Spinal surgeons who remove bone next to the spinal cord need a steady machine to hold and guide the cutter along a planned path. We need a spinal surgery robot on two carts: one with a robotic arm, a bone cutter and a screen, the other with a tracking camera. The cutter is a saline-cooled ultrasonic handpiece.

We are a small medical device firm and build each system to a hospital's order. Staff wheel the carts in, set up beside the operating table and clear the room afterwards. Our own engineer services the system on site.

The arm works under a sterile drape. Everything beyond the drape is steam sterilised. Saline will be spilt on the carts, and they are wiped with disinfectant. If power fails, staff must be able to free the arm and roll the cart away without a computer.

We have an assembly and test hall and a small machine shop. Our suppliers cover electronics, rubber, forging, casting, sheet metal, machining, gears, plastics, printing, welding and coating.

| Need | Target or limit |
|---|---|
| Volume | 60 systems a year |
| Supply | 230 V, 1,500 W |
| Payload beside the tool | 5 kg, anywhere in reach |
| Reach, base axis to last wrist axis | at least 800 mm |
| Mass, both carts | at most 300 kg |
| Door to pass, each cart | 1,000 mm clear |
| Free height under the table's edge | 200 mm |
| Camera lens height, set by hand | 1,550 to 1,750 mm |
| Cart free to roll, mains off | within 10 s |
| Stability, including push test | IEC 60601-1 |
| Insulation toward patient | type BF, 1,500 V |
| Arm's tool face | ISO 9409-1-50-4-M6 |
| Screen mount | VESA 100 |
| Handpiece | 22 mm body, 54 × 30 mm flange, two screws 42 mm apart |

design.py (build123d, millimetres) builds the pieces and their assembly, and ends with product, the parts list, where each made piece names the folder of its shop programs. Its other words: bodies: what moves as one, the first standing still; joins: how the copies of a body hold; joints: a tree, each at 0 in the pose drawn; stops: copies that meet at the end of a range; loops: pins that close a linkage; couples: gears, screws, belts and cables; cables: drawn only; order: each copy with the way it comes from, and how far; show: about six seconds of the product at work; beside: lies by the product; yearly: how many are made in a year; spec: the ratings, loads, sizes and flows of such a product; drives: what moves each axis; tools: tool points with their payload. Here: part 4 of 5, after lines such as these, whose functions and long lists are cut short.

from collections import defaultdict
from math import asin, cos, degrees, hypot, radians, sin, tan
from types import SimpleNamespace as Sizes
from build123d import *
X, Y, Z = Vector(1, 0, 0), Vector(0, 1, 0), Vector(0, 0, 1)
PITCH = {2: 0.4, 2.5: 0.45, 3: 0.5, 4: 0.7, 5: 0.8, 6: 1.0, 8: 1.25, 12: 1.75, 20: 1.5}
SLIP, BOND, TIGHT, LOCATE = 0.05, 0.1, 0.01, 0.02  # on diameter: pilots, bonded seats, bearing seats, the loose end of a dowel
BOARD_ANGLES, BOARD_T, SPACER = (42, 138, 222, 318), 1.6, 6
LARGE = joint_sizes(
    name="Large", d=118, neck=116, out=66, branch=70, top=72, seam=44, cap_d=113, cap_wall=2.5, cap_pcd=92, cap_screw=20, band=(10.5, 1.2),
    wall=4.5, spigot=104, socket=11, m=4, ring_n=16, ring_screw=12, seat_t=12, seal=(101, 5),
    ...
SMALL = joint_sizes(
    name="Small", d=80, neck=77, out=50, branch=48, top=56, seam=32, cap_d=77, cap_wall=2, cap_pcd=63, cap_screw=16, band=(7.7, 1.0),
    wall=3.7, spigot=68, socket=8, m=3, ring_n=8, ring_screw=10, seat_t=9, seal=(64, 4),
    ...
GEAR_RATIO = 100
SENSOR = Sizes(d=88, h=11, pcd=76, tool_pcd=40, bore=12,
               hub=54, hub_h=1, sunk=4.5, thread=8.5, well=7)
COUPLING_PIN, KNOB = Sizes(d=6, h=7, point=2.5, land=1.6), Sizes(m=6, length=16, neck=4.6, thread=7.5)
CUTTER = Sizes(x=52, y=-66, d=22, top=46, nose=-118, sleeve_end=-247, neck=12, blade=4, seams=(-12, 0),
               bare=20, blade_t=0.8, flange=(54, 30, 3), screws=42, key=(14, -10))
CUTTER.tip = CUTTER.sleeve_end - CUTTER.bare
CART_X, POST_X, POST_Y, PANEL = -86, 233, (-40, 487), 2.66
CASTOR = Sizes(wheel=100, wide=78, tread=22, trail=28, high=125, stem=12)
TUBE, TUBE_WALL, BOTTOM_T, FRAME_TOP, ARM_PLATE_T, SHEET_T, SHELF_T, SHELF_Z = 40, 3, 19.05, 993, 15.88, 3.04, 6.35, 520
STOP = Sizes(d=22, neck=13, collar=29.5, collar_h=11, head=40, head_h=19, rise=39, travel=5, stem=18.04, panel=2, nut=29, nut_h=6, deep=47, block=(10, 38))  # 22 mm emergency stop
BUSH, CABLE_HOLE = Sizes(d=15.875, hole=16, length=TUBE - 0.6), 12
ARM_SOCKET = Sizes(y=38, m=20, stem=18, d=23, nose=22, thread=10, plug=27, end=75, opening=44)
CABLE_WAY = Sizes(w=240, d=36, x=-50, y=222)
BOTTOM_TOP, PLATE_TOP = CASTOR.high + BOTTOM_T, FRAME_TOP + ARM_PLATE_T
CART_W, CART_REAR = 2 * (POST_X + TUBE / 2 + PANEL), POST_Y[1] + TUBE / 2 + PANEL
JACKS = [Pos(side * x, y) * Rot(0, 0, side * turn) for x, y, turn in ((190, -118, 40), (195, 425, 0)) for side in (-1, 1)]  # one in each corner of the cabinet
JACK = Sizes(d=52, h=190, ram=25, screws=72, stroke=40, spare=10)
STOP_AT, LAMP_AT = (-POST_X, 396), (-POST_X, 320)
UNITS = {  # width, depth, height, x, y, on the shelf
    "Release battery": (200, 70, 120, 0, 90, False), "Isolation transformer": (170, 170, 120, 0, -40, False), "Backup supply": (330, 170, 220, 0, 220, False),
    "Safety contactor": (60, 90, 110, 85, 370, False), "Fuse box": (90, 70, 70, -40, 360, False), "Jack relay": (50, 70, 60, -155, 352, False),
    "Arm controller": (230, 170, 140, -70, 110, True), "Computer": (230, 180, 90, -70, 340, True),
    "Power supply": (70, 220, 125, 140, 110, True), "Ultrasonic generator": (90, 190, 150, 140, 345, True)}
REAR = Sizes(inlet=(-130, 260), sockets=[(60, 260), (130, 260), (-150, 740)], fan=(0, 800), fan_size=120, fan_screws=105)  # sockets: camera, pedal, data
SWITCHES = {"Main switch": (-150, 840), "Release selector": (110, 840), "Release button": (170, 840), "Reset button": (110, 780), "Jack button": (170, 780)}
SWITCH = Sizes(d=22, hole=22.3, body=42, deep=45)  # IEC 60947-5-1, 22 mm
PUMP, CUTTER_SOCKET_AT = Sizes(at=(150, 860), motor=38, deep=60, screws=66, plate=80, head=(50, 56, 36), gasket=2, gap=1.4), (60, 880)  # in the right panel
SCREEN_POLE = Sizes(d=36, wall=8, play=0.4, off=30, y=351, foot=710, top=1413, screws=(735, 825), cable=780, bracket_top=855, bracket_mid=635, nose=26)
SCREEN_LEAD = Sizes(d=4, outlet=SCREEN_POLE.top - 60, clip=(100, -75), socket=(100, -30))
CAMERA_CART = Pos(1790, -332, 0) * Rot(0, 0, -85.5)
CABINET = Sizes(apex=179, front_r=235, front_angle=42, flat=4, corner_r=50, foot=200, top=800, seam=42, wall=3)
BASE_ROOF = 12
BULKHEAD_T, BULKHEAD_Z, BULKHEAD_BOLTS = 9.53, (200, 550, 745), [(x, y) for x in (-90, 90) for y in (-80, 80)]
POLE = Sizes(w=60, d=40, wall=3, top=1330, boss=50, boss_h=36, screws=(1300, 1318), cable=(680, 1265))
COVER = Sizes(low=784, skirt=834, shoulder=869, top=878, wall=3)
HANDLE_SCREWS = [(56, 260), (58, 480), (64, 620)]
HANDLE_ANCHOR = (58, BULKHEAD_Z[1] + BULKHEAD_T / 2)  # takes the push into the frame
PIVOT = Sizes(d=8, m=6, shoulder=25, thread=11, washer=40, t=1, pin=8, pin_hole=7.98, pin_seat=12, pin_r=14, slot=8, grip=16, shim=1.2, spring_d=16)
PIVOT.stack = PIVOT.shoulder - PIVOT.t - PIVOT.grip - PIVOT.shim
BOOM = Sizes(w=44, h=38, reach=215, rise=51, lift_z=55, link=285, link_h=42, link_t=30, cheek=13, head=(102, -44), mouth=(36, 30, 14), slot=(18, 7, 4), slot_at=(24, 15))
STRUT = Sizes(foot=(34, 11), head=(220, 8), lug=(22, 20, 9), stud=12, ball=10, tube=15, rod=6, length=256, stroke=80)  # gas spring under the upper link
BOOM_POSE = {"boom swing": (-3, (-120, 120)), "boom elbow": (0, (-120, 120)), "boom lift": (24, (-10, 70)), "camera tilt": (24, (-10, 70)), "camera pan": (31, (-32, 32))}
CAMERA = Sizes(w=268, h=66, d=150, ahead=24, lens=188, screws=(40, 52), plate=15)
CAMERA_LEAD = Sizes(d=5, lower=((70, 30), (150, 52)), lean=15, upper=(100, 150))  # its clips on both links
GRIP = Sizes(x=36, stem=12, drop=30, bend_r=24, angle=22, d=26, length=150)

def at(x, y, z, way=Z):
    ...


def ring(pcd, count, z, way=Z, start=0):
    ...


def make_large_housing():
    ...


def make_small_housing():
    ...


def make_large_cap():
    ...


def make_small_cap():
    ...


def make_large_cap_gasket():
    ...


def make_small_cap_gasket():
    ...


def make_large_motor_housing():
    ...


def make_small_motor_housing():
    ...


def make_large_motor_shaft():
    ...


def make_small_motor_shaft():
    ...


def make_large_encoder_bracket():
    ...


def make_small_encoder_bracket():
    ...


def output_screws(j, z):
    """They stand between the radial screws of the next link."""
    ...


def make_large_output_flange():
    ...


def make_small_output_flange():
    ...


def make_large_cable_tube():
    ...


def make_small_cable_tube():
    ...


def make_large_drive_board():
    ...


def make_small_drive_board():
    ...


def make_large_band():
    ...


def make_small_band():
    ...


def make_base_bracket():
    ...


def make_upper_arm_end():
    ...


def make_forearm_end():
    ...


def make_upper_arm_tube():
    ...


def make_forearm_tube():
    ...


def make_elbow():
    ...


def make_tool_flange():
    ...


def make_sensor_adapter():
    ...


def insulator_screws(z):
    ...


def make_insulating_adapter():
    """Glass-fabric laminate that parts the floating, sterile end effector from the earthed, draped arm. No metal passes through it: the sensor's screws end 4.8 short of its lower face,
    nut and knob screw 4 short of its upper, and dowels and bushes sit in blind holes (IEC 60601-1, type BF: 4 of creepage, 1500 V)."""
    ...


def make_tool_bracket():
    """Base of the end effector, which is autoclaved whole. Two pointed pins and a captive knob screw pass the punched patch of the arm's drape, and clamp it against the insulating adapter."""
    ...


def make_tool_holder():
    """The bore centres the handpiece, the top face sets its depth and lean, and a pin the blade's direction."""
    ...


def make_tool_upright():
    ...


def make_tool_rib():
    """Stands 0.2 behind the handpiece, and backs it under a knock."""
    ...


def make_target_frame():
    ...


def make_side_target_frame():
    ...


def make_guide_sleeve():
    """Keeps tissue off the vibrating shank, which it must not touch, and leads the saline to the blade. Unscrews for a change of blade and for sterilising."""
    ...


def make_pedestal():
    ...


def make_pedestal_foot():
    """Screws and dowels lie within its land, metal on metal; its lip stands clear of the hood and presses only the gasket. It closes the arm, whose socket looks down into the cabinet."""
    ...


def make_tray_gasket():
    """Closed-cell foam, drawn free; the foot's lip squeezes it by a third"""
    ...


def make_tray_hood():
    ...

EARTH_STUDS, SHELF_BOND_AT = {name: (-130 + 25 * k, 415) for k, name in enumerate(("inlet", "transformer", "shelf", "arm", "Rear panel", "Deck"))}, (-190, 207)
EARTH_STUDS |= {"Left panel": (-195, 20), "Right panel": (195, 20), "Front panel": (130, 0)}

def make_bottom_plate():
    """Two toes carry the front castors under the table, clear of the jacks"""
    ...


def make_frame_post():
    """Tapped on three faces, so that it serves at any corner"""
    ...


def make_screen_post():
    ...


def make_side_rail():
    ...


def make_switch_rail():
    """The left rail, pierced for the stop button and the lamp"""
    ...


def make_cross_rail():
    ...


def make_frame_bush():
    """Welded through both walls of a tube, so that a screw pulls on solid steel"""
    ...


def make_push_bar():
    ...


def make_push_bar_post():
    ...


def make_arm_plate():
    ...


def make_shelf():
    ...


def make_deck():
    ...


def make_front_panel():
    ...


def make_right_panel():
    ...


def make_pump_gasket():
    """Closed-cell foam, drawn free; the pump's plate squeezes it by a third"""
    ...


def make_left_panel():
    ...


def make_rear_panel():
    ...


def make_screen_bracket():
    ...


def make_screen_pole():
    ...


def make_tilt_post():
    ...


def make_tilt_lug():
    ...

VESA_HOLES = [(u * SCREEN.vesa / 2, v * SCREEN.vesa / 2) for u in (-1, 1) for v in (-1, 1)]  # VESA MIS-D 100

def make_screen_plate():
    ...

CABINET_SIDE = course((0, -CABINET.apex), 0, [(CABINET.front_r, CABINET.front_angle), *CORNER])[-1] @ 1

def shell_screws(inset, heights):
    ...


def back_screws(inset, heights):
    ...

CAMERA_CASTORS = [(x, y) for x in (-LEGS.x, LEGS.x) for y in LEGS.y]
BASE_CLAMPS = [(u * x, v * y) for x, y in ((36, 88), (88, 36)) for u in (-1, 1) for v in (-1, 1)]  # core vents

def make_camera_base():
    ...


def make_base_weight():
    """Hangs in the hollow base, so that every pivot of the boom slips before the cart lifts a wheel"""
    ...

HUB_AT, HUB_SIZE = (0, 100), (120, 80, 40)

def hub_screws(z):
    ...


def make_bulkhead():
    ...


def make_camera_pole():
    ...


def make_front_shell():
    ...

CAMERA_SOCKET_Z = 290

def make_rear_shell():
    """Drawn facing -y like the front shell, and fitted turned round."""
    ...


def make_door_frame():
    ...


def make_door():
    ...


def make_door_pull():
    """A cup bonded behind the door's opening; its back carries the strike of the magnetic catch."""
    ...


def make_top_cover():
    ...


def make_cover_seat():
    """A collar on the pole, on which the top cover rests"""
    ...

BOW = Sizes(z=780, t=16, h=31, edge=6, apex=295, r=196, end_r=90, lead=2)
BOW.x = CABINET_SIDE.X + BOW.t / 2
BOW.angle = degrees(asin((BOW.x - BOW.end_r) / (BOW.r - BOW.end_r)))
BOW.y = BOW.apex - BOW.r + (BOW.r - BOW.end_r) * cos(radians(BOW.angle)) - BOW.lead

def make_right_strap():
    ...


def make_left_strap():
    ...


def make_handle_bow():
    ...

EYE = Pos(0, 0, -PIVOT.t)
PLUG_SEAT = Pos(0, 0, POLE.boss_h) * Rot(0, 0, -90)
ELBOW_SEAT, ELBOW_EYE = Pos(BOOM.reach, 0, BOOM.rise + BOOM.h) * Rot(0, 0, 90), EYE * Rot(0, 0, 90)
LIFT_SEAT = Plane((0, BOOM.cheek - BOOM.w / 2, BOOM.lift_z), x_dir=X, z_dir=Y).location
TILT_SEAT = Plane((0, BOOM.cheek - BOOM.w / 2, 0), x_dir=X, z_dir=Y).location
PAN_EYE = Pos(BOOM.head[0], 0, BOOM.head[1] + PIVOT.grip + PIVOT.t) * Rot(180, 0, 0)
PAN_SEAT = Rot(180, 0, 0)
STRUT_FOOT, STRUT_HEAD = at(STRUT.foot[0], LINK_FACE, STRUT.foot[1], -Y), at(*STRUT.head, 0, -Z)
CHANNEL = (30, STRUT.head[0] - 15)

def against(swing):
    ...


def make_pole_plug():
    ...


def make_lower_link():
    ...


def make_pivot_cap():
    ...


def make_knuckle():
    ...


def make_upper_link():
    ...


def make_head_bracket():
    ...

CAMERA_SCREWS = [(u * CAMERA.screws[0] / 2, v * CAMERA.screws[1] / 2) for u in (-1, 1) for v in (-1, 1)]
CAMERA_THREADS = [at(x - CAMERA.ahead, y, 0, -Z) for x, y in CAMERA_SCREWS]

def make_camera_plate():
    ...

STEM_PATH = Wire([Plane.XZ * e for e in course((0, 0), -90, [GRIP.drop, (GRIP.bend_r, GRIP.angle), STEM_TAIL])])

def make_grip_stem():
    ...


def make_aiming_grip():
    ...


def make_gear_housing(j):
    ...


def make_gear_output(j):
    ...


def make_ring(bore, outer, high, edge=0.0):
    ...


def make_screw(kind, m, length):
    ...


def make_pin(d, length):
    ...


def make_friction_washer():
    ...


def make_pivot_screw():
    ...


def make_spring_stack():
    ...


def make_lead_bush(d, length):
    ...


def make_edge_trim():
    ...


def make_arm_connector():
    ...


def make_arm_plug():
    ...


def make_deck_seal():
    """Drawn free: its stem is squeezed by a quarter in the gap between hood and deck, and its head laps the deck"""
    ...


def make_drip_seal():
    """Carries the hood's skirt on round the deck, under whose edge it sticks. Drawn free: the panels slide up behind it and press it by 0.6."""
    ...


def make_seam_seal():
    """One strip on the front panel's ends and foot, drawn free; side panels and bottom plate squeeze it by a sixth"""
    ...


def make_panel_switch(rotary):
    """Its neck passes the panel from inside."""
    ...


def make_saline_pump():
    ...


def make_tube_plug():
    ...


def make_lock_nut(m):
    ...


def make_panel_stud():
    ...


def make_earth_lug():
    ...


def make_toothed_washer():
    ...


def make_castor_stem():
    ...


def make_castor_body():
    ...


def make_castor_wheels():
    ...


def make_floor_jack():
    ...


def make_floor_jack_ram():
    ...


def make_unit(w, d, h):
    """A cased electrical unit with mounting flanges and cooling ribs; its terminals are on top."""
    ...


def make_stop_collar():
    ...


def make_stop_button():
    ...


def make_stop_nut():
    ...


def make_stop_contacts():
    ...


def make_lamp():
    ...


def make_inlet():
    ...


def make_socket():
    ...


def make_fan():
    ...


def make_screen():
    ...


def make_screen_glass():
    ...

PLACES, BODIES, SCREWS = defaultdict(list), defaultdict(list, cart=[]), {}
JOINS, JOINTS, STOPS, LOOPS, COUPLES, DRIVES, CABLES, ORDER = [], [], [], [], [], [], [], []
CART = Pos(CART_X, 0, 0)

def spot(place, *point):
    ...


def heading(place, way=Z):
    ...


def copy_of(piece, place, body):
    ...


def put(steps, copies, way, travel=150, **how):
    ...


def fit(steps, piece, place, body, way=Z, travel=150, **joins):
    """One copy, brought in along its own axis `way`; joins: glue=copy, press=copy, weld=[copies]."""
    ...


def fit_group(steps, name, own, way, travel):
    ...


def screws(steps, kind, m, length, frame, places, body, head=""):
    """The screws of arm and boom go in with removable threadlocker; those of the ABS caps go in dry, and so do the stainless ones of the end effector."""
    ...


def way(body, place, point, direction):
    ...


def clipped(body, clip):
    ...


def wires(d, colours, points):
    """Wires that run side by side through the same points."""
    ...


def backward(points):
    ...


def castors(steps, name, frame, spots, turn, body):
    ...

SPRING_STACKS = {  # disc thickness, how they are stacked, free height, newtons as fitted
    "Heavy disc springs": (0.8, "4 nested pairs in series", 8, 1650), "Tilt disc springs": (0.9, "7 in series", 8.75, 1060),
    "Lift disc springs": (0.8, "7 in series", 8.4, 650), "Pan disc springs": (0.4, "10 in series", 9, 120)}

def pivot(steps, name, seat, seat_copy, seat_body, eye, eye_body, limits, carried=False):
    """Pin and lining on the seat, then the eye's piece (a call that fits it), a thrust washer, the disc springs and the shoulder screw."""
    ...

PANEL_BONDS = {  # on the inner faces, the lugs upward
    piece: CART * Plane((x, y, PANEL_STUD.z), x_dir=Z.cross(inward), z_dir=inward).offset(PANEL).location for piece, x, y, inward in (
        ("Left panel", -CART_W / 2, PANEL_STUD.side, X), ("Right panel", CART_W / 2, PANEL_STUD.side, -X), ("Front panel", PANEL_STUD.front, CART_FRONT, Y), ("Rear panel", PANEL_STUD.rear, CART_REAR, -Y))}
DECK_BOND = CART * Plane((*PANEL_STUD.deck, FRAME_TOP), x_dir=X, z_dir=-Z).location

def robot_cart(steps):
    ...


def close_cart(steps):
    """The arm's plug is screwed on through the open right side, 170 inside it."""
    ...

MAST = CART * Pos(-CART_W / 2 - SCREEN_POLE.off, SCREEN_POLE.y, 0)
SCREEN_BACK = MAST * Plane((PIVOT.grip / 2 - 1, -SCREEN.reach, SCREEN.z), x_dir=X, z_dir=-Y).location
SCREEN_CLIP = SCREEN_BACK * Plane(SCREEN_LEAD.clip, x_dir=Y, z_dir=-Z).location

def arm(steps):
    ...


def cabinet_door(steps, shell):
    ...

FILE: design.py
def camera_cart(steps):
    here, body = CAMERA_CART, CAMERA_BODY
    fit(steps, "Camera base", here, body)
    fit(steps, "Base weight", here * Pos(0, 0, CABINET.foot - BASE_ROOF), body, -Z)
    screws(steps, "Button", 6, 16, here, [at(*p, CABINET.foot - 5) for p in BASE_CLAMPS[:4]], body)
    castors(steps, "camera", here, CAMERA_CASTORS, -90, body)
    column = []
    pole = fit(column, "Camera pole", here, body)
    for z in BULKHEAD_Z:
        fit(column, "Bulkhead", here * Pos(0, 0, z), body, travel=1200, weld=pole)  # TIG fillet welds
    seat = fit(column, "Cover seat", here * Pos(0, 0, COVER.top - COVER.wall), body, travel=600, weld=pole)
    fit(column, "Pole grommet", here * at(-POLE.w / 2, 0, POLE.cable[0], -X), body, travel=250)
    fit_group(steps, "camera column", column, Z, 100)
    screws(steps, "Cap", 8, 20, here, [at(*p, CABINET.foot + BULKHEAD_T) for p in BULKHEAD_BOLTS], body)
    fit(steps, "Camera hub", here * Pos(*HUB_AT, BULKHEAD_Z[0] + BULKHEAD_T), body, Y, 250)
    screws(steps, "Cap", 5, 10, here, hub_screws(BULKHEAD_Z[0] + BULKHEAD_T + 2), body)
    shell = fit(steps, "Front shell", here, body, -Y, 400)
    screws(steps, "Sunk", 4, 12, here, shell_screws(0, BULKHEAD_Z[1:]), body, head="white")
    back, handle = [], []
    fit(back, "Rear shell", here * Rot(0, 0, 180), body)
    bow = fit(handle, "Handle bow", here * Pos(0, 0, BOW.z), body)
    for piece in ("Right strap", "Left strap"):
        fit(handle, piece, here, body, -Y, weld=bow)  # TIG butt welds, dressed flush
    fit_group(back, "handle", handle, heading(here, Y), 300)
    screws(back, "Button", 4, 12, here, [at(side * (CABINET_SIDE.X - CABINET.wall), y, z, -X * side) for side in (-1, 1) for y, z in HANDLE_SCREWS], body)
    fit(back, "Panel connector", here * at(0, CABINET.apex, CAMERA_SOCKET_Z, Y), body)
    fit(back, "Panel connector nut", here * at(0, CABINET.apex - CABINET.wall - 0.24, CAMERA_SOCKET_Z, -Y), body)
    fit_group(steps, "camera cart back", back, heading(here, Y), 300)
    screws(steps, "Button", 4, 12, here, back_screws(0, BULKHEAD_Z[1:]), body)
    screws(steps, "Sunk", 4, 30, here, [at(side * (CABINET_SIDE.X + BOW.t), *HANDLE_ANCHOR, X * side) for side in (-1, 1)], body)
    cabinet_door(steps, shell)
    fit(steps, "Top cover", here, body, travel=600, rests=seat)
    fit(steps, "Pole grommet", here * at(-POLE.w / 2, 0, POLE.cable[1], -X), body)
    top = here * Pos(0, 0, POLE.top)
    plug = fit(steps, "Pole plug", top, body)
    screws(steps, "Button", 5, 12, here, [at(0, POLE.d / 2, z, Y) for z in POLE.screws], body)
    return camera_boom(steps, top * PLUG_SEAT, plug)


def gas_spring(steps, foot, head):
    low, high, axis = Vector(spot(foot, 0, 0, STRUT.stud)), Vector(spot(head, 0, 0, STRUT.stud)), heading(foot)
    rod, tube = Plane(low, x_dir=high - low, z_dir=axis).location, Plane(high, x_dir=low - high, z_dir=axis).location
    put(steps, [copy_of("Ball stud", foot, "knuckle"), copy_of("Gas spring rod", rod, "strut rod"), copy_of("Gas spring tube", tube, "strut tube"), copy_of("Ball stud", head, "upper link")], axis, 60)
    spare = round(STRUT.length - (high - low).length, 1)
    JOINTS.append({"name": "strut swing", "type": "hinge", "on": "knuckle", "moves": "strut rod", "at": list(low), "axis": axis})
    JOINTS.append({"name": "strut stroke", "type": "slide", "on": "strut rod", "moves": "strut tube", "at": spot(rod, 100, 0, 0), "axis": heading(rod, X), "range": [spare - STRUT.stroke, spare]})
    LOOPS.append({"between": ["strut tube", "upper link"], "at": list(high), "axis": axis})


def boom_clips(steps, link, body, places):
    for place in places:
        fit(steps, "Camera lead clip", place, body, glue=link)
    return [point for place in places for point in clipped(body, place)]


def camera_boom(steps, seat, plug):
    angle = {name: pose for name, (pose, _) in BOOM_POSE.items()}
    left = {name: (ends[0] - pose, ends[1] - pose) for name, (pose, ends) in BOOM_POSE.items()}
    lower = seat * Rot(0, 0, angle["boom swing"]) * EYE.inverse()
    knuckle = lower * ELBOW_SEAT * Rot(0, 0, angle["boom elbow"]) * ELBOW_EYE.inverse()
    upper = knuckle * LIFT_SEAT * Rot(0, 0, -angle["boom lift"]) * EYE.inverse()
    head = upper * Pos(BOOM.link, 0, 0) * EYE * Rot(0, 0, angle["camera tilt"]) * TILT_SEAT.inverse()
    plate = head * PAN_EYE * Rot(0, 0, -angle["camera pan"]) * PAN_SEAT.inverse()
    pivot(steps, "boom swing", seat, plug, CAMERA_BODY, lambda: (steps, fit(steps, "Lower link", lower, "lower link")), "lower link", left["boom swing"])
    fit(steps, "Pivot cap", lower * Pos(0, 0, BOOM.h), "lower link", rests="Lower link-1")
    pivot(steps, "boom elbow", lower * ELBOW_SEAT, "Lower link-1", "lower link", lambda: (steps, fit(steps, "Knuckle", knuckle, "knuckle")), "knuckle", left["boom elbow"])
    pivot(steps, "boom lift", knuckle * LIFT_SEAT, "Knuckle-1", "knuckle", lambda: (steps, fit(steps, "Upper link", upper, "upper link", travel=400)), "upper link", against(left["boom lift"]))
    gas_spring(steps, knuckle * STRUT_FOOT, upper * STRUT_HEAD)

    own = []
    bracket = fit(own, "Head bracket", head, "camera head")

    def onto(eye, name, way):
        fit_group(steps, name, own, way, 500)
        return steps, eye

    pivot(own, "camera tilt", head * TILT_SEAT, bracket, "camera head", lambda: onto("Upper link-1", "camera head", heading(head, -Y)), "upper link", against(left["camera tilt"]), True)
    own, camera = [], plate * Pos(CAMERA.ahead, 0, CAMERA.plate)
    base = fit(own, "Camera plate", plate, "camera")
    stem = fit(own, "Grip stem", plate * Pos(GRIP.x, 0, 0), "camera", -Z)
    screws(own, "Cap", 6, 20, plate, [at(GRIP.x, 0, CAMERA.plate - 7)], "camera")
    fit(own, "Aiming grip", plate * Pos(GRIP.x, 0, 0) * Pos(STEM_PATH @ 1) * Rot(0, -GRIP.angle, 0) * Pos(0, 0, 40), "camera", -Z, glue=stem)
    put(own, [copy_of("Camera", camera, "camera")] + [copy_of("Camera lens", camera * Pos(CAMERA.d / 2, side * CAMERA.lens / 2, CAMERA.h / 2), "camera") for side in (-1, 1)], heading(plate))
    screws(own, "Cap", 4, 16, plate, [at(*p, 5, -Z) for p in CAMERA_SCREWS], "camera")
    pivot(own, "camera pan", plate * PAN_SEAT, base, "camera", lambda: onto(bracket, "camera", heading(plate)), "camera head", left["camera pan"], True)
    along = X.rotate(Axis.Y, -CAMERA_LEAD.lean)
    lower_clips = boom_clips(steps, "Lower link-1", "lower link", [lower * Plane((x, -BOOM.w / 2, z), x_dir=along, z_dir=-Y).location for x, z in CAMERA_LEAD.lower])
    upper_clips = boom_clips(steps, "Upper link-1", "upper link", [upper * Pos(x, 0, BOOM.link_t - 5) * Rot(180, 0, 0) for x in CAMERA_LEAD.upper])
    return [way("lower link", lower, (15, -68, 15), (1, 1, 0.3)), *lower_clips,  # a loop each for the swing, for elbow and lift, and for tilt and pan
            way("knuckle", knuckle, (-25, -65, -20), (0.4, -1, 0.4)), way("knuckle", knuckle, (0, -95, 25), (0.6, 0, 1)), way("upper link", upper, (35, -4, -35), (0.5, -0.2, 1)), *upper_clips,
            way("upper link", upper, (CHANNEL[1], -9, -10), (1, -0.1, -1)), way("camera head", head, (-25, -80, 5), (1, 0, 0.5)), way("camera", camera, (-CAMERA.d / 2, 5, CAMERA.h / 2), X)]


def top_of(name, x=0, y=0, into=False):
    _, _, h, ux, uy, shelf = UNITS[name]
    return way("cart", CART, (ux + x, uy + y, h + (SHELF_Z + SHELF_T if shelf else BOTTOM_TOP)), -Z if into else Z)


PEDAL = CART * Pos(360, 330, 0) * Rot(0, 0, -90)
# Alone on its jacks, stretched out with 5 kg, the robot cart rights itself with 400 N m toward the patient and 250 sideways. The camera cart does so with 198 N m; its stiffest pivot asks 65.
# Braked, and with its boom swung to that side, it bears a side push of 123 N at 1.5 m, where IEC 60601-1 asks 15% of its weight, 113 N.
CAMERA_BODY = "cart"


def cart_wiring(boom):
    p = lambda x, y, z, direction: way("cart", CART, (x, y, z), direction)
    c = lambda x, y, z, direction: way(CAMERA_BODY, CAMERA_CART, (x, y, z), direction)
    into = lambda name, x=0, y=0: top_of(name, x, y, True)
    rise = lambda x, top=700: [p(x, CABLE_WAY.y, SHELF_Z - 30, Z), p(x, CABLE_WAY.y, top, Z)]
    mains, direct, inside = ("brown", "blue"), ("red", "black"), CART_REAR - 28
    (inlet_x, inlet_z), (camera_x, socket_z), (pedal_x, _), (data_x, data_z) = REAR.inlet, *REAR.sockets
    switch = lambda name, x=0, z=0: p(SWITCHES[name][0] + x, CART_REAR - PANEL - SWITCH.deep, SWITCHES[name][1] + z, Y)
    arm_socket = lambda x, y: [way("cart", Location(), (x, ARM_SOCKET.y + y, PLATE_TOP - ARM_SOCKET.end - z), Z) for z in (30, 0)]
    stud = {name: [p(x, y + 16, BOTTOM_TOP + 3.2, Y), p(x, y + 40, 195, Z)] for name, (x, y) in EARTH_STUDS.items()}
    (u, v), shelf = SHELF_BOND_AT, SHELF_Z + SHELF_T
    wires(3, mains, [p(inlet_x, inside, inlet_z + 10, -Y), p(-135, 390, 340, (0, -1, 1)), p(-140, 290, 400, -Y), p(-140, 130, 400, -Y), p(-100, -40, 380, X), into("Isolation transformer", -40)])
    wires(3, ("green",), [*stud["inlet"], p(inlet_x, inside, inlet_z - 14, Y)])
    wires(3, ("green",), [*stud["transformer"], p(-120, 390, 340, (0, -1, 1)), p(-130, 290, 400, -Y), p(-130, 130, 400, -Y), p(-95, -20, 380, X), into("Isolation transformer", -40, 20)])
    wires(3, ("green",), [*stud["shelf"], p(-150, 340, 420, (-0.3, -1, 0.5)), *rise(-161, 550), p(-174, 232, 572, (-1, 1, 0)), p(u, v + 33, 548, -Z), p(u, v + 16, shelf + 3.2, -Y)])
    wires(3, ("green",), [*stud["arm"], p(-110, 340, 430, (-0.3, -1, 0.5)), *rise(-124), p(-20, 130, 810, (1, -1, 0.6)), *arm_socket(-7, 2)])
    lug = lambda bond: [way("cart", bond, (0, 130, 40), -Z), way("cart", bond, (0, 60, 10), (0, -1, -0.2)), way("cart", bond, (0, 16, 3.2), -Y)]
    for piece, bond in PANEL_BONDS.items():  # with a loop, so that the panel can be stood aside
        wires(3, ("green",), [*stud[piece], *lug(bond)])
    wires(3, ("green",), [*stud["Deck"], p(-95, 345, 445, (-0.7, -1, 0.4)), *rise(-133), *lug(DECK_BOND)])
    wires(7, ("black",), [top_of("Isolation transformer", 40), p(40, 70, 430, Y), into("Backup supply", 40, -65)])
    wires(7, ("black",), [top_of("Backup supply", -94, 2), *rise(-94), switch("Main switch", -10, 10)])
    wires(3, ("grey",), [top_of("Backup supply", -102, 2), *rise(-102), switch("Main switch", -10, -10)])
    wires(7, ("black",), [top_of("Fuse box", -35, -20), p(-80, 310, 420, (0, -1, 0.7)), *rise(-84), switch("Main switch", 10, 10)])
    wires(4, ("grey",), [top_of("Backup supply", -73, 2), *rise(-73, 660), into("Computer", 10, -30)])
    for x, terminal, name, u, v in ((50, -5, "Power supply", 0, 80), (0, -20, "Computer", 80, -20)):
        wires(7, ("black",), [top_of("Fuse box", terminal, -20), p(x - 30, 310, 420, (0.5, -1, 0.7)), *rise(x), into(name, u, v)])
    wires(7, ("black",), [top_of("Fuse box", 10, -20), p(35, 338, 320, X), into("Safety contactor", 5, -32)])
    wires(7, ("black",), [top_of("Safety contactor", 20, -32), p(80, 300, 430, (-0.5, -1, 0.5)), *rise(30), into("Ultrasonic generator", 0, -60)])
    wires(3.5, direct, [top_of("Power supply", 0, 30), p(60, 180, 790, (-2, 1, 0)), *backward(rise(-20)), p(-45, 330, 410, (0, 1, -1)), into("Fuse box", -15, 20)])
    wires(3.5, direct, [top_of("Fuse box", 35, 20), p(30, 380, 300, X), into("Safety contactor", -20, 5)])
    wires(3.5, direct, [top_of("Safety contactor", -12, 25), p(20, 330, 440, (-1, -1, 0.5)), *rise(-45), into("Arm controller", 25, 30)])
    wires(2, direct, [top_of("Fuse box", 5, 20), p(-32, 330, 420, (0, -1, 1)), *rise(-32), into("Arm controller", 45, 40)])
    wires(2, direct, [top_of("Fuse box", 20, 20), p(-15, 310, 385, (0.3, -1, 0.2)), p(-5, 140, 385, (0.3, -1, -0.2)), into("Release battery", 0)])
    wires(2, direct, [top_of("Release battery", 35), p(70, 140, 385, (0.3, 1, 0.2)), p(110, 310, 385, (0.3, 1, -0.2)), into("Safety contactor", 22, -5)])
    wires(4, ("white",), [top_of("Safety contactor", 5, -5), p(55, 310, 445, (-0.5, -1, 0.5)), *rise(14), p(120, 360, 800, (1, 1, 0.5)), switch("Release button", 10)])
    wires(4, ("white",), [*backward([switch("Release button", -10)]), p(140, 440, 840, -X), switch("Release selector", 10)])
    wires(4, ("white",), [*backward([switch("Release selector", -10)]), p(95, 200, 840, -Y), *arm_socket(0, 7)])
    wires(4, ("white",), [top_of("Safety contactor", 14, -18), p(68, 305, 440, (-0.5, -1, 0.5)), *rise(21), p(80, 350, 770, (1, 2, 0.3)), switch("Reset button")])
    wires(5, ("yellow",), [top_of("Safety contactor", -12, -15), p(35, 310, 435, (-0.7, -1, 0.5)), *rise(-10), into("Arm controller", 60, 30)])
    wires(9, ("black",), [top_of("Arm controller", 90, -50), *arm_socket(1, -1)])
    wires(5, ("grey",), [top_of("Computer", -70, 40), p(data_x, CART_REAR - 18, data_z, Y)])
    wires(5, ("light grey",), [top_of("Ultrasonic generator", 20, -20), p(150, 180, 790, -Y), p(170, CUTTER_SOCKET_AT[0] + 15, 860, (1, -1, 1)), p(CART_W / 2 - 18, *CUTTER_SOCKET_AT, X)])
    wires(1.5, direct, [top_of("Arm controller", 100, 30), p(CART_W / 2 + PUMP.gap - PUMP.deep, *PUMP.at, X)])
    wires(4, ("grey",), [p(pedal_x + 4, CART_REAR - 18, socket_z, -Y), p(pedal_x, 445, 320, (0, -0.5, 1)), p(95, 320, 455, (-0.5, -1, 0.2)), *rise(40), p(80, 270, 770, (1, 1, 0)), into("Ultrasonic generator", -25, -40)])
    wires(5, ("grey",), [top_of("Computer", -10, -50), p(-80, 220, 740, -Y), into("Arm controller", -10, 40)])
    wires(4, ("grey",), [top_of("Ultrasonic generator", -20, -20), p(80, 220, 820, (-1, -2, 0)), into("Arm controller", 90, 0)])
    wires(1.8, ("yellow", "yellow", "orange", "orange"), [p(*STOP_AT, FRAME_TOP + SHEET_T - 47, -Z), p(STOP_AT[0], STOP_AT[1], 480, -Z), p(-50, 400, 385, X), into("Safety contactor", 15, 30)])
    for k, jack in enumerate(JACKS):
        top, terminal = way("cart", CART * jack, (0, 0, BOTTOM_TOP + JACK.h), Z), into("Jack relay", 10 * k - 15, -10)
        start, end = (Vector(point[1].X, point[1].Y) for point in (top, terminal))
        wires(1.5, direct, [top, way("cart", Pos((start + end) / 2), (0, 0, 440), end - start), way("cart", Pos(end), (0, 0, 350), -Z), terminal])
    wires(7, ("grey",), [top_of("Jack relay", 12, 20), p(-143, 330, 420, (0, -1, 1)), *rise(-143), into("Arm controller", -73, 20)])
    wires(2, direct, [top_of("Release battery", -80), p(-115, 140, 385, (-0.3, 1, 0.2)), p(-160, 305, 385, (-0.2, 1, -0.3)), into("Jack relay", -15, -26)])
    wires(4, ("white",), [top_of("Jack relay", -12, 20), p(-70, 340, 455, (1, -0.5, 0.1)), *rise(58), p(130, 360, 765, (1, 2, 0.3)), switch("Jack button")])
    wires(1.5, direct, [p(*LAMP_AT, FRAME_TOP + SHEET_T - 24, -Z), p(*LAMP_AT, FRAME_TOP - 60, -Z), into("Arm controller", -95, 50)])
    wires(1.5, direct, [p(REAR.fan[0], CART_REAR - PANEL - 25, REAR.fan[1], -Y), into("Arm controller", -40, 0)])
    wires(4, ("grey",), [p(pedal_x, CART_REAR - 18, socket_z, -Y), p(pedal_x - 10, 445, 310, (-0.5, -0.5, 1)), p(0, 340, 440, (-1, -1, 0.2)), *rise(-62), into("Arm controller", 8, 10)])
    wires(5, ("grey",), [p(pedal_x, CART_REAR + 42, socket_z, Y), p(230, 640, 60, (1, 0, -1)), p(360, 480, 12, -Y), way("cart", PEDAL, (0, 0, 18), X)])
    wires(5, ("grey",), [top_of("Computer", -40, -20), *backward(rise(-110, 660)), p(-60, 350, 390, (0.5, 1, -0.3)), p(camera_x, 430, 300, (0, 1, -1)), p(camera_x, CART_REAR - 18, socket_z, Y)])
    floor = lambda x, y, direction: way("cart", Location(), (x, y, 3.5), direction)
    wires(6, ("light grey",), [p(camera_x, CART_REAR + 42, socket_z, Y), floor(250, 720, X), floor(1350, 720, X), c(-480, 400, 3.5, X), c(-90, 400, 120, (1, 0, 1.5)), c(0, CABINET.apex + 42, CAMERA_SOCKET_Z, -Y)])
    hub_top = BULKHEAD_Z[0] + BULKHEAD_T + HUB_SIZE[2]
    wires(5, ("grey",), [c(0, CABINET.apex - 18, CAMERA_SOCKET_Z, -Y), c(0, HUB_AT[1] + 20, hub_top, -Z)])
    low, high = POLE.cable
    wires(CAMERA_LEAD.d, ("white",), [c(-40, HUB_AT[1] - 10, hub_top, Z), c(-90, 0, BULKHEAD_Z[1], Z), c(-POLE.w / 2, 0, low, X), c(0, 0, low + 30, Z), c(0, 0, high - 30, Z), c(-POLE.w / 2, 0, high, (-1, 0, 0.3)), c(-90, 15, high + 60, Z), *boom])
    m = lambda x, y, z, direction: way("cart", MAST, (x, y, z), direction)
    hole, outlet, (u, v) = SCREEN_POLE.cable, SCREEN_LEAD.outlet, SCREEN_LEAD.socket
    wires(SCREEN_LEAD.d, ("black",), [top_of("Computer", -70, 15), m(90, 0, hole, -X), m(15, 0, hole, -X), m(0, 0, hole + 15, Z), m(0, 0, outlet - 15, Z), m(15, 0, outlet, X), m(78, -5, outlet - 25, X),
                                      *clipped("screen", SCREEN_CLIP), way("screen", SCREEN_BACK, (u, v - 14, -14), Y), way("screen", SCREEN_BACK, (u, v, 0), Z)])


robot_cart(ORDER)
arm(ORDER)
close_cart(ORDER)
cart_wiring(camera_cart(ORDER))
fit(ORDER, "Pedal", PEDAL, "cart")


def copies(piece, part):
    return [place * part for place in PLACES[piece]]


def screw_copies(piece):
    return copies(piece, make_screw(*SCREWS[piece]))


def made(piece, material, finish):
    return {piece: {"folder": piece.lower().replace(" ", "_"), "material": material, "finish": finish}}


def bought(piece, name, material, finish, grams, threads=()):
    return {piece: {"bought": name, "material": material, "finish": finish, "grams": grams, **({"threads": list(threads)} if threads else {})}}


def threads(places, m, depth, male=False, pitch=None):
    return [{"male": male, "d": m, "pitch": pitch or PITCH[m], "from": spot(p, 0, 0, 0), "to": spot(p, 0, 0, -depth)} for p in places]


ALLOY, CASTING, STEEL, STAINLESS = "aluminium 6061-T6", "aluminium A356", "mild steel S235", "stainless steel 304"
WHITE, SKY, NAVY, SILVER = "white paint", "#2386f0 plastic", "#1c3f96 paint", "aluminium"
STANDARDS = {"Cap": "ISO4762 M", "Sunk": "ISO10642 M", "Button": "ISO7380 M"}
PIECES = {piece: {"bought": f"{STANDARDS[kind]}{m}x{length}", "finish": "stainless steel" if kind == "Button" else "blackened steel"} for piece, (kind, m, length) in SCREWS.items()}
for piece in ("Sunk screw M4x12 white", "Sunk screw M4x30", "Button screw M4x8"):
    PIECES[piece]["finish"] = WHITE
for material, finish, names in [
    (CASTING, WHITE, "Large housing, Small housing, Elbow, Right strap, Left strap"),
    ("ABS V0", SKY, "Large cap, Small cap"),
    (ALLOY, SILVER, "Large motor housing, Small motor housing, Large encoder bracket, Small encoder bracket, Large cable tube, Small cable tube, Base bracket, Tool flange, Sensor adapter, "
                    "Tool bracket, Tool holder, Tool rib, Target frame, Side target frame, Pedestal, Pedestal foot, Arm plate, Screen bracket, Tilt post, Tilt lug, Screen plate, Bulkhead, Cover seat, Camera plate, "
                    "Screen pole, Shelf, Push bar, Push bar post"),
    ("aluminium 7075-T6", SILVER, "Large output flange, Small output flange"),
    ("steel C45", "steel", "Large motor shaft, Small motor shaft"),
    ("FR4", "green plastic", "Large drive board, Small drive board"),
    ("silicone", "white plastic", "Large band, Small band"),
    (ALLOY, WHITE, "Upper arm end, Forearm end, Upper arm tube, Forearm tube, Deck, Camera pole, Pole plug, Lower link, Upper link, Head bracket"),
    ("aluminium 7075-T6", WHITE, "Knuckle"),
    ("aluminium 6061-T4", WHITE, "Handle bow"),
    ("aluminium 5052-H32", WHITE, "Front panel, Left panel, Right panel, Rear panel"),
    (ALLOY, "black anodised", "Tool upright"),
    ("phenolic laminate", "black plastic", "Insulating adapter"),
    (STAINLESS, "stainless steel", "Guide sleeve, Grip stem"),
    (STEEL, "grey paint", "Bottom plate, Frame post, Screen post, Side rail, Switch rail, Cross rail, Frame bush, Base weight"),
    ("foam", "light grey plastic", "Large cap gasket, Small cap gasket, Tray gasket, Pump gasket"),
    ("ABS V0", "#dcdde2 plastic", "Tray hood"),
    ("ABS V0", "white plastic", "Front shell, Rear shell, Door"),
    ("ABS V0", "#1c3f96 plastic", "Door frame, Top cover"),
    ("cast iron", NAVY, "Camera base"),
    ("PA12", NAVY, "Door pull, Aiming grip"),
    ("PA12", WHITE, "Pivot cap"),
]:
    for name in names.split(", "):
        PIECES |= made(name, material, finish)
for j, size, gear_grams, motor, motor_grams, brake, brake_grams, races in [
    (LARGE, 25, (1330, 420, 200), "85 x 13, bore 51, 1.4 N m, 48 V 9.2 A, two leads a phase", (270, 100), "2 N m, 48 V 10 W", (290, 45), (6805, 6803)),
    (SMALL, 14, (390, 140, 50), "50 x 8, bore 26, 0.25 N m, 48 V 3.4 A", (65, 30), "0.4 N m, 48 V 6 W", (90, 15), (6802, 6800)),
]:
    n, gear = j.name, f"strain wave reducer SHF-{size}-{GEAR_RATIO}-2SH, hollow, with crossed roller bearing, flange {j.gear_d}, {GEAR_RATIO} to 1, {j.rated} N m"
    PIECES |= bought(f"{n} gear housing", gear, "alloy steel", "grey steel", gear_grams[0])
    PIECES |= bought(f"{n} gear output", gear, "bearing steel", "bright steel", gear_grams[1], threads(output_screws(j, -j.out), j.m, 7))
    PIECES |= bought(f"{n} gear input", gear, "alloy steel", "bright steel", gear_grams[2], threads(ring(j.in_pcd, 6, j.input_z), j.small_m, 5.2))
    PIECES |= bought(f"{n} stator", "frameless torque motor " + motor, "electrical steel", "copper", motor_grams[0])
    PIECES |= bought(f"{n} rotor", "frameless torque motor " + motor, "steel", "bright steel", motor_grams[1])
    PIECES |= bought(f"{n} brake", "slim spring-applied brake " + brake, "steel", "zinc steel", brake_grams[0])
    PIECES |= bought(f"{n} brake disc", "slim spring-applied brake " + brake, "steel", "blackened steel", brake_grams[1])
    PIECES |= bought(f"{n} motor encoder ring", f"magnetic pole ring {j.ring_d} x {j.ring_bore}, incremental", "steel", "blackened steel", j.ring_d / 3)
    PIECES |= bought(f"{n} output encoder ring", f"magnetic pole ring {j.ring_d} x {j.tube_bearing[0]}, absolute 20 bit", "steel", "blackened steel", j.ring_d / 2)
    PIECES |= bought(f"{n} lip seal", f"rotary lip seal {j.seal[0]} x {j.mouth} x {j.seal[1]}", "rubber NBR", "black rubber", j.seal[0] / 16)
    PIECES |= bought(f"{n} spacer", f"spacer sleeve for M{j.small_m}, {SPACER} long", "brass", "brass", 0.7)
    for piece, number in zip(("motor", "tube"), races):
        PIECES |= {f"{n} {piece} bearing {race} ring": {"bought": f"BEARING {number}"} for race in ("inner", "outer")}
for piece, name, grams in [
    ("Isolation transformer", "medical isolation transformer 230 V 1500 VA, cased", 14000), ("Backup supply", "medical UPS 230 V 1500 VA with sealed lead battery", 21000),
    ("Safety contactor", "two-channel safety relay with watchdog input and reset, contactors 48 V 32 A (0.3 s off-delay) and 230 V 6 A, and a mirror contact", 900),
    ("Arm controller", "robot controller 48 V 25 A with braking shunt, stop input, watchdog output, terminated RS-485 port, 24 V outputs and four jack drivers", 4500),
    ("Computer", "medical computer 230 V 200 W", 4000), ("Power supply", "cased medical power supply 230 V to 48 V 1000 W", 2200),
    ("Ultrasonic generator", "ultrasonic generator 230 V 150 W, floating type BF output", 3000), ("Camera hub", "camera power and data hub 24 V 15 W", 350),
    ("Fuse box", "cased fuse terminals, 230 V: 6.3 A, 2 A, 2 A; 48 V: 15 A, 4 A, 1 A", 400), ("Release battery", "buffer module 48 V 1.2 Ah with sealed lead battery, charger, and fuses of 1 A and 4 A", 2900),
    ("Jack relay", "cased relay module, 8 changeover contacts 48 V 5 A, coil 48 V", 250),
]:
    PIECES |= bought(piece, name, "steel", "dark grey paint", grams)
CASTOR_NAME, JACK_NAME = "medical twin-wheel castor 100, M12 stem, brake, 100 kg", "electric floor jack, linear actuator 48 V 0.6 A with end switches, 1500 N, 6 mm/s, stroke 40"
SCREEN_NAME, CAMERA_NAME, CUTTER_NAME = "medical touch screen 21.5 inch 24 V 30 W", "stereo tracking camera 24 V 10 W", "ultrasonic bone cutter handpiece, flange mounted, irrigated, with blade"
STOP_NAME = "emergency stop button 22 mm, 40 mm head, twist release, 2 NC"
STRUT_NAME, HINGE_NAME = "gas spring 6/15, stroke 80, 256 long, 120 N, with M6 ball studs", "plastic butt hinge 45 x 26, for solvent cement"
SWITCH_THREAD = threads([at(0, 0, 11)], SWITCH.d, 10, True, 1)
for entry in [
    ("Castor stem", CASTOR_NAME, "steel", "light grey plastic", 200, threads([at(0, 0, 18)], CASTOR.stem, 18, True)),
    ("Castor body", CASTOR_NAME, "PA6-GF30", "light grey plastic", 260), ("Castor wheels", CASTOR_NAME, "PA6-GF30", "white plastic", 300),
    ("Floor jack", JACK_NAME, "aluminium", "aluminium", 1000), ("Floor jack ram", JACK_NAME, "steel", "chrome", 600),
    ("Screen", SCREEN_NAME, "ABS", "black plastic", 3600, threads([at(*p, 0, -Z) for p in VESA_HOLES], 4, 10)), ("Screen glass", SCREEN_NAME, "glass", "#2d3048 plastic", 600),
    ("Camera", CAMERA_NAME, "aluminium", WHITE, 900, threads(CAMERA_THREADS, 4, 9)), ("Camera lens", CAMERA_NAME, "glass", "black plastic", 20),
    ("Handpiece", CUTTER_NAME, "titanium", "grey steel", 260, threads([at(0, 0, CUTTER.nose)], CUTTER.neck, 15, True)), ("Handpiece boot", CUTTER_NAME, "PPSU", "black plastic", 3),
    ("Force sensor", "thin six-axis force and torque sensor, 48 V RS-485", "stainless steel", "black paint", 380, threads(insulator_screws(-SENSOR.h), 4, SENSOR.thread)),
    ("Coupling nut", "flanged press-in threaded insert M6, knurled shank 9, stainless", "stainless steel", "stainless steel", 4, threads([at(0, 0, 2)], KNOB.m, 7.2)),
    ("Coupling bush", "hardened locating bush 6 x 8 x 6, stainless", "stainless steel", "stainless steel", 1),
    ("Round pin", "locating pin DIN 6321 B 6, pointed, ground shank 4 n6, stainless", "stainless steel", "stainless steel", 1.8), ("Diamond pin", "locating pin DIN 6321 C 6, pointed, ground shank 4 n6, stainless", "stainless steel", "stainless steel", 1.5),
    ("Knob screw", "captive knurled thumb screw M6 x 16, head 24, stainless", "stainless steel", "stainless steel", 29, threads([Pos(0, 0, KNOB.thread - KNOB.length)], KNOB.m, KNOB.thread, True)),
    ("Encoder reader", "magnetic encoder read head 3.3 V, with locating pegs and non-volatile turn counter", "PBT", "black plastic", 2),
    ("Target", "autoclavable tracking target 20, laser-marked anodised disc with press stud", "aluminium", "black anodised", 0.8),
    ("Base seal", "V-ring face seal for a 111 shaft, 108.5 x 122 x 7.4", "rubber NBR", "black rubber", 12),
    ("Stop collar", STOP_NAME, "PA6", "black plastic", 14, threads([at(0, 0, -0.5)], STOP.d, STOP.neck - 0.5, True, 1.5)), ("Stop button", STOP_NAME, "PA6", "#a01818 plastic", 14),
    ("Stop nut", STOP_NAME, "PA6", "grey plastic", 4, threads([at(0, 0, -STOP.panel)], STOP.d, STOP.nut_h, pitch=1.5)), ("Stop contacts", STOP_NAME, "PA6", "grey plastic", 28),
    ("Ready lamp", "panel indicator lamp 12 mm, LED, 24 V DC, green", "PC", "green plastic", 10, threads([at(0, 0, -0.5)], 12, 14, True, 1)),
    ("Ready lamp nut", "ring nut M12 x 1", "brass", "nickel", 3, threads([at(0, 0, 3)], 12, 3, pitch=1)),
    ("Mains inlet", "IEC C14 filter inlet with switch and fuse, 10 A, screwed", "PA6", "black plastic", 60),
    *[(piece + " connector", f"circular panel socket M16, {ways} contacts, coding {code}, with its plug", "brass", "nickel", 40, threads([at(0, 0, 0)], 16, 18, True, 1))
      for piece, ways, code in (("Panel", 12, "A"), ("Enable", 4, "B"), ("Data", 8, "C"))],
    ("Panel connector nut", "ring nut M16 x 1", "brass", "nickel", 4, threads([at(0, 0, 3)], 16, 3, pitch=1)),
    ("Fan", "fan 120 x 25, 24 V 3 W", "PBT", "black plastic", 150),
    ("Earth lug", "crimp ring lug M5 for the earth wire", "copper", "nickel", 1.5), ("Toothed washer", "toothed lock washer M5", "steel", "zinc steel", 0.2),
    ("Main switch", "rotary cam switch 22 mm, 3 poles, 230 V 16 A", "PA6", "black plastic", 90, SWITCH_THREAD), ("Release selector", "rotary selector switch 22 mm, off and 6 ways, 48 V 2 A", "PA6", "black plastic", 90, SWITCH_THREAD),
    *[(piece + " button", "flush push button 22 mm, momentary, 48 V 2 A, " + colour, "PA6", colour + " plastic", 70, SWITCH_THREAD) for piece, colour in (("Release", "yellow"), ("Reset", "blue"), ("Jack", "black"))],
    ("Switch nut", "ring nut M22 x 1", "PA6", "black plastic", 2, threads([at(0, 0, 5)], SWITCH.d, 5, pitch=1)),
    ("Saline pump", "peristaltic pump for 4 mm hose, panel mounted, 24 V 6 W, 10 to 100 ml/min", "PA6", "light grey plastic", 300),
    ("Handpiece connector", "sealed plastic keyed panel socket M16, 1 kV, tested at 4 kV to the panel, with its autoclavable plug", "PPSU", "grey plastic", 18, threads([at(0, 0, 0)], 16, 18, True, 1)),
    ("Upper arm clip", "self-adhesive twin cable clip for an 86 mm tube", "PA6", "white plastic", 1.6), ("Forearm clip", "self-adhesive twin cable clip for a 68 mm tube", "PA6", "white plastic", 1.6),
    ("Screen lead clip", "self-adhesive cable clip for a 4 mm lead", "PA6", "black plastic", 2.5), ("Camera lead clip", "self-adhesive cable clip for a 5 mm lead", "PA6", "white plastic", 2.4),
    ("Thumb screw", "knurled thumb screw DIN 464 M4 x 12, stainless", "stainless steel", "stainless steel", 9, threads([Location()], 4, 12, True)),
    ("Link pin", "spring pin ISO 8752 3 x 6, stainless", "stainless steel", "stainless steel", 0.2),
    ("Deck seal", "self-adhesive gap profile for a 3 mm gap, cut to length", "rubber EPDM", "light grey plastic", 20), ("Sealing washer", "nylon sealing washer 4 x 12 x 1", "PA6", "white plastic", 0.1),
    ("Drip seal", "self-adhesive drip profile 5 x 14, cut to length", "rubber EPDM", "white plastic", 90), ("Seam seal", "self-adhesive sealing strip for a 3 mm seam, cut to length", "rubber EPDM", "white plastic", 25),
    ("Ball stud", STRUT_NAME, "steel", "zinc steel", 9, threads([Location()], 6, STRUT.lug[2], True)), ("Gas spring rod", STRUT_NAME, "steel", "chrome", 35), ("Gas spring tube", STRUT_NAME, "steel", WHITE, 65),
    ("Hinge frame leaf", HINGE_NAME, "ABS", "white plastic", 2), ("Hinge door leaf", HINGE_NAME, "ABS", "white plastic", 1.6),
    ("Door magnet", "ferrite pot magnet 20 x 6, countersunk, 25 N", "steel", "zinc steel", 9), ("Door strike", "self-adhesive strike disc 23 x 2", "steel", "zinc steel", 6.5),
    ("Pole grommet", "rubber grommet for a 12 mm hole, 12 x 8, 3 mm panel", "rubber", "white plastic", 1.03), ("Screen lead bush", "cable bush 12 x 11 x 6", "PA6", "black plastic", 0.12),
    ("Edge trim", "rubber edge trim for 6 mm plate, cut to length", "rubber", "black rubber", 18), ("Tube plug", "soft tube plug for a 20 mm bore", "rubber", "grey plastic", 8),
    ("Arm connector", "keyed hybrid panel socket M23, M20 x 1.5 stem, 2 x 25 A, earth and 8 signals", "zinc", "nickel", 60,
     threads([Location()], ARM_SOCKET.m, ARM_SOCKET.stem, True) + threads([Pos(0, 0, ARM_SOCKET.nose)], ARM_SOCKET.d, ARM_SOCKET.thread + 2, True, 1)),
    ("Arm plug", "keyed hybrid cable plug M23, 2 x 25 A, earth and 8 signals", "zinc", "nickel", 110, threads([Pos(0, 0, ARM_SOCKET.nose)], ARM_SOCKET.d, ARM_SOCKET.thread, pitch=1)),
    ("Stop pin", "hardened dowel pin 8 m6 x 20, steel, ISO 8734", "steel", "bright steel", 7.8), ("Pivot washer", "hardened thrust washer 8.2 x 16 x 1.2", "steel", "bright steel", 1.4),
    ("Pivot screw", "shoulder screw ISO 7379 8 x 25, M6", "steel", "blackened steel", 17, threads([Location()], PIVOT.m, PIVOT.thread, True)),
    *[(piece, f"Belleville spring stack 16 x 8.2 x {t}, {how}, free height {free}, {force} N at {PIVOT.stack:.1f}", "spring steel", "blackened steel", 7) for piece, (t, how, free, force) in SPRING_STACKS.items()],
    ("Pedal", "foot switch, momentary, 2 poles, 24 V", "aluminium", "grey paint", 450),
    ("Friction washer", "friction lining washer 40 x 8.4 x 1", "phenolic laminate", "dark grey plastic", 2),
]:
    PIECES |= bought(*entry)
PIECES |= {piece: {"bought": name} for piece, name in (("Tool dowel", "ISO2338 4x10"), ("Holder dowel", "ISO2338 3x10"), ("Flange dowel", "ISO2338 6x16"), ("Base dowel", "ISO2338 8x20"), ("Bracket dowel", "ISO2338 2x8"),
                                                       ("Panel stud", "STUD M5x12"), *((f"Lock nut M{m}", f"ISO10511 M{m}") for m in (3, 4, 5)))}
for piece in ("Cap screw M5x16", "Cap screw M4x25", "Button screw M3x8", "Tool dowel", "Holder dowel"):  # these go through the autoclave
    PIECES[piece] |= {"material": "stainless steel 316", "finish": "stainless steel"}

if __name__ == "__main__":
    assembly = Compound(children=[
        *copies("Bottom plate", make_bottom_plate()),  # Bottom plate
        *copies("Frame post", make_frame_post()),  # Frame post
        *copies("Frame bush", make_frame_bush()),  # Frame bush
        *copies("Screen post", make_screen_post()),  # Screen post
        *copies("Cross rail", make_cross_rail()),  # Cross rail
        *copies("Switch rail", make_switch_rail()),  # Switch rail
        *copies("Side rail", make_side_rail()),  # Side rail
        *copies("Shelf", make_shelf()),  # Shelf
        *copies("Arm plate", make_arm_plate()),  # Arm plate
        *copies("Tray hood", make_tray_hood()),  # Tray hood
        *copies("Deck", make_deck()),  # Deck
        *copies("Left panel", make_left_panel()),  # Left panel
        *copies("Screen bracket", make_screen_bracket()),  # Screen bracket
        *copies("Screen pole", make_screen_pole()),  # Screen pole
        *copies("Tilt post", make_tilt_post()),  # Tilt post
        *copies("Tilt lug", make_tilt_lug()),  # Tilt lug
        *copies("Screen plate", make_screen_plate()),  # Screen plate

        *copies("Right panel", make_right_panel()),  # Right panel
        *copies("Front panel", make_front_panel()),  # Front panel
        *copies("Rear panel", make_rear_panel()),  # Rear panel
        *copies("Push bar post", make_push_bar_post()),  # Push bar post
        *copies("Push bar", make_push_bar()),  # Push bar
        *copies("Large motor shaft", make_large_motor_shaft()),  # Large motor shaft
        *copies("Large motor housing", make_large_motor_housing()),  # Large motor housing
        *copies("Large housing", make_large_housing()),  # Large housing
        *copies("Large output flange", make_large_output_flange()),  # Large output flange
        *copies("Large cable tube", make_large_cable_tube()),  # Large cable tube
        *copies("Large encoder bracket", make_large_encoder_bracket()),  # Large encoder bracket
        *copies("Large drive board", make_large_drive_board()),  # Large drive board
        *copies("Large cap", make_large_cap()),  # Large cap
        *copies("Small motor shaft", make_small_motor_shaft()),  # Small motor shaft
        *copies("Small motor housing", make_small_motor_housing()),  # Small motor housing
        *copies("Small housing", make_small_housing()),  # Small housing
        *copies("Small output flange", make_small_output_flange()),  # Small output flange
        *copies("Small cable tube", make_small_cable_tube()),  # Small cable tube
        *copies("Small encoder bracket", make_small_encoder_bracket()),  # Small encoder bracket
        *copies("Small drive board", make_small_drive_board()),  # Small drive board
        *copies("Small cap", make_small_cap()),  # Small cap
        *copies("Upper arm tube", make_upper_arm_tube()),  # Upper arm tube
        *copies("Upper arm end", make_upper_arm_end()),  # Upper arm end
        *copies("Large band", make_large_band()),  # Large band
        *copies("Base bracket", make_base_bracket()),  # Base bracket
        *copies("Pedestal", make_pedestal()),  # Pedestal
        *copies("Pedestal foot", make_pedestal_foot()),  # Pedestal foot
        *copies("Forearm tube", make_forearm_tube()),  # Forearm tube
        *copies("Forearm end", make_forearm_end()),  # Forearm end
        *copies("Elbow", make_elbow()),  # Elbow
        *copies("Small band", make_small_band()),  # Small band
        *copies("Tool flange", make_tool_flange()),  # Tool flange
        *copies("Sensor adapter", make_sensor_adapter()),  # Sensor adapter
        *copies("Insulating adapter", make_insulating_adapter()),  # Insulating adapter
        *copies("Tool bracket", make_tool_bracket()),  # Tool bracket
        *copies("Tool holder", make_tool_holder()),  # Tool holder
        *copies("Tool upright", make_tool_upright()),  # Tool upright
        *copies("Tool rib", make_tool_rib()),  # Tool rib
        *copies("Guide sleeve", make_guide_sleeve()),  # Guide sleeve
        *copies("Target frame", make_target_frame()),  # Target frame
        *copies("Side target frame", make_side_target_frame()),  # Side target frame
        *copies("Camera base", make_camera_base()),  # Camera base
        *copies("Camera pole", make_camera_pole()),  # Camera pole
        *copies("Bulkhead", make_bulkhead()),  # Bulkhead
        *copies("Cover seat", make_cover_seat()),  # Cover seat
        *copies("Front shell", make_front_shell()),  # Front shell
        *copies("Rear shell", make_rear_shell()),  # Rear shell
        *copies("Handle bow", make_handle_bow()),  # Handle bow
        *copies("Right strap", make_right_strap()),  # Right strap
        *copies("Left strap", make_left_strap()),  # Left strap
        *copies("Door frame", make_door_frame()),  # Door frame
        *copies("Door", make_door()),  # Door
        *copies("Door pull", make_door_pull()),  # Door pull
        *copies("Top cover", make_top_cover()),  # Top cover
        *copies("Pole plug", make_pole_plug()),  # Pole plug
        *copies("Lower link", make_lower_link()),  # Lower link
        *copies("Pivot cap", make_pivot_cap()),  # Pivot cap
        *copies("Knuckle", make_knuckle()),  # Knuckle
        *copies("Upper link", make_upper_link()),  # Upper link
        *copies("Head bracket", make_head_bracket()),  # Head bracket
        *copies("Camera plate", make_camera_plate()),  # Camera plate
        *copies("Grip stem", make_grip_stem()),  # Grip stem
        *copies("Aiming grip", make_aiming_grip()),  # Aiming grip
        *copies("Large cap gasket", make_large_cap_gasket()),  # Large cap gasket
        *copies("Small cap gasket", make_small_cap_gasket()),  # Small cap gasket
        *copies("Tray gasket", make_tray_gasket()),  # Tray gasket
        *copies("Pump gasket", make_pump_gasket()),  # Pump gasket
        *copies("Base weight", make_base_weight()),  # Base weight
        *copies("Screen lead bush", make_lead_bush(CABLE_HOLE, 6)),  # Screen lead bush
        *copies("Castor stem", make_castor_stem()),  # Castor stem
        *copies("Castor body", make_castor_body()),  # Castor body
        *copies("Castor wheels", make_castor_wheels()),  # Castor wheels
        *copies("Isolation transformer", make_unit(*UNITS["Isolation transformer"][:3])),  # Isolation transformer
        *copies("Backup supply", make_unit(*UNITS["Backup supply"][:3])),  # Backup supply
        *copies("Safety contactor", make_unit(*UNITS["Safety contactor"][:3])),  # Safety contactor
        *copies("Floor jack", make_floor_jack()),  # Floor jack
        *copies("Floor jack ram", make_floor_jack_ram()),  # Floor jack ram
        *copies("Toothed washer", make_toothed_washer()),  # Toothed washer
        *copies("Earth lug", make_earth_lug()),  # Earth lug
        *copies("Edge trim", make_edge_trim()),  # Edge trim
        *copies("Arm controller", make_unit(*UNITS["Arm controller"][:3])),  # Arm controller
        *copies("Computer", make_unit(*UNITS["Computer"][:3])),  # Computer
        *copies("Power supply", make_unit(*UNITS["Power supply"][:3])),  # Power supply
        *copies("Ultrasonic generator", make_unit(*UNITS["Ultrasonic generator"][:3])),  # Ultrasonic generator
        *copies("Fuse box", make_unit(*UNITS["Fuse box"][:3])),  # Fuse box
        *copies("Release battery", make_unit(*UNITS["Release battery"][:3])),  # Release battery
        *copies("Jack relay", make_unit(*UNITS["Jack relay"][:3])),  # Jack relay
        *copies("Arm connector", make_arm_connector()),  # Arm connector
        *copies("Arm plug", make_arm_plug()),  # Arm plug
        *copies("Main switch", make_panel_switch(True)),  # Main switch
        *copies("Release selector", make_panel_switch(True)),  # Release selector
        *copies("Release button", make_panel_switch(False)),  # Release button
        *copies("Reset button", make_panel_switch(False)),  # Reset button
        *copies("Jack button", make_panel_switch(False)),  # Jack button
        *copies("Switch nut", make_ring(SWITCH.d, 30, 5)),  # Switch nut
        *copies("Saline pump", make_saline_pump()),  # Saline pump
        *copies("Handpiece connector", make_socket()),  # Handpiece connector
        *copies("Deck seal", make_deck_seal()),  # Deck seal
        *copies("Drip seal", make_drip_seal()),  # Drip seal
        *copies("Seam seal", make_seam_seal()),  # Seam seal
        *copies("Panel stud", make_panel_stud()),  # Panel stud
        *copies("Lock nut M5", make_lock_nut(5)),  # Lock nut M5
        *copies("Sealing washer", make_ring(4.1, 12, 1)),  # Sealing washer
        *copies("Ready lamp", make_lamp()),  # Ready lamp
        *copies("Ready lamp nut", make_ring(12, 18, 3)),  # Ready lamp nut
        *copies("Stop collar", make_stop_collar()),  # Stop collar
        *copies("Stop button", make_stop_button()),  # Stop button
        *copies("Stop nut", make_stop_nut()),  # Stop nut
        *copies("Stop contacts", make_stop_contacts()),  # Stop contacts
        *copies("Tube plug", make_tube_plug()),  # Tube plug
        *copies("Stop pin", make_pin(PIVOT.pin + TIGHT, 20)),  # Stop pin
        *copies("Friction washer", make_friction_washer()),  # Friction washer
        *copies("Screen", make_screen()),  # Screen
        *copies("Screen glass", make_screen_glass()),  # Screen glass
        *copies("Pivot washer", make_ring(PIVOT.d + 0.2, PIVOT.spring_d, PIVOT.shim)),  # Pivot washer
        *copies("Pivot screw", make_pivot_screw()),  # Pivot screw
        *copies("Heavy disc springs", make_spring_stack()),  # Heavy disc springs
        *copies("Tilt disc springs", make_spring_stack()),  # Tilt disc springs
        *copies("Lift disc springs", make_spring_stack()),  # Lift disc springs
        *copies("Pan disc springs", make_spring_stack()),  # Pan disc springs
        *copies("Mains inlet", make_inlet()),  # Mains inlet
        *copies("Lock nut M3", make_lock_nut(3)),  # Lock nut M3
        *copies("Panel connector", make_socket()),  # Panel connector
        *copies("Enable connector", make_socket()),  # Enable connector
        *copies("Data connector", make_socket()),  # Data connector
        *copies("Panel connector nut", make_ring(16, 22, 3)),  # Panel connector nut
        *copies("Fan", make_fan()),  # Fan
        *copies("Lock nut M4", make_lock_nut(4)),  # Lock nut M4
        *copies("Large gear housing", make_gear_housing(LARGE)),  # Large gear housing
        *copies("Large gear output", make_gear_output(LARGE)),  # Large gear output
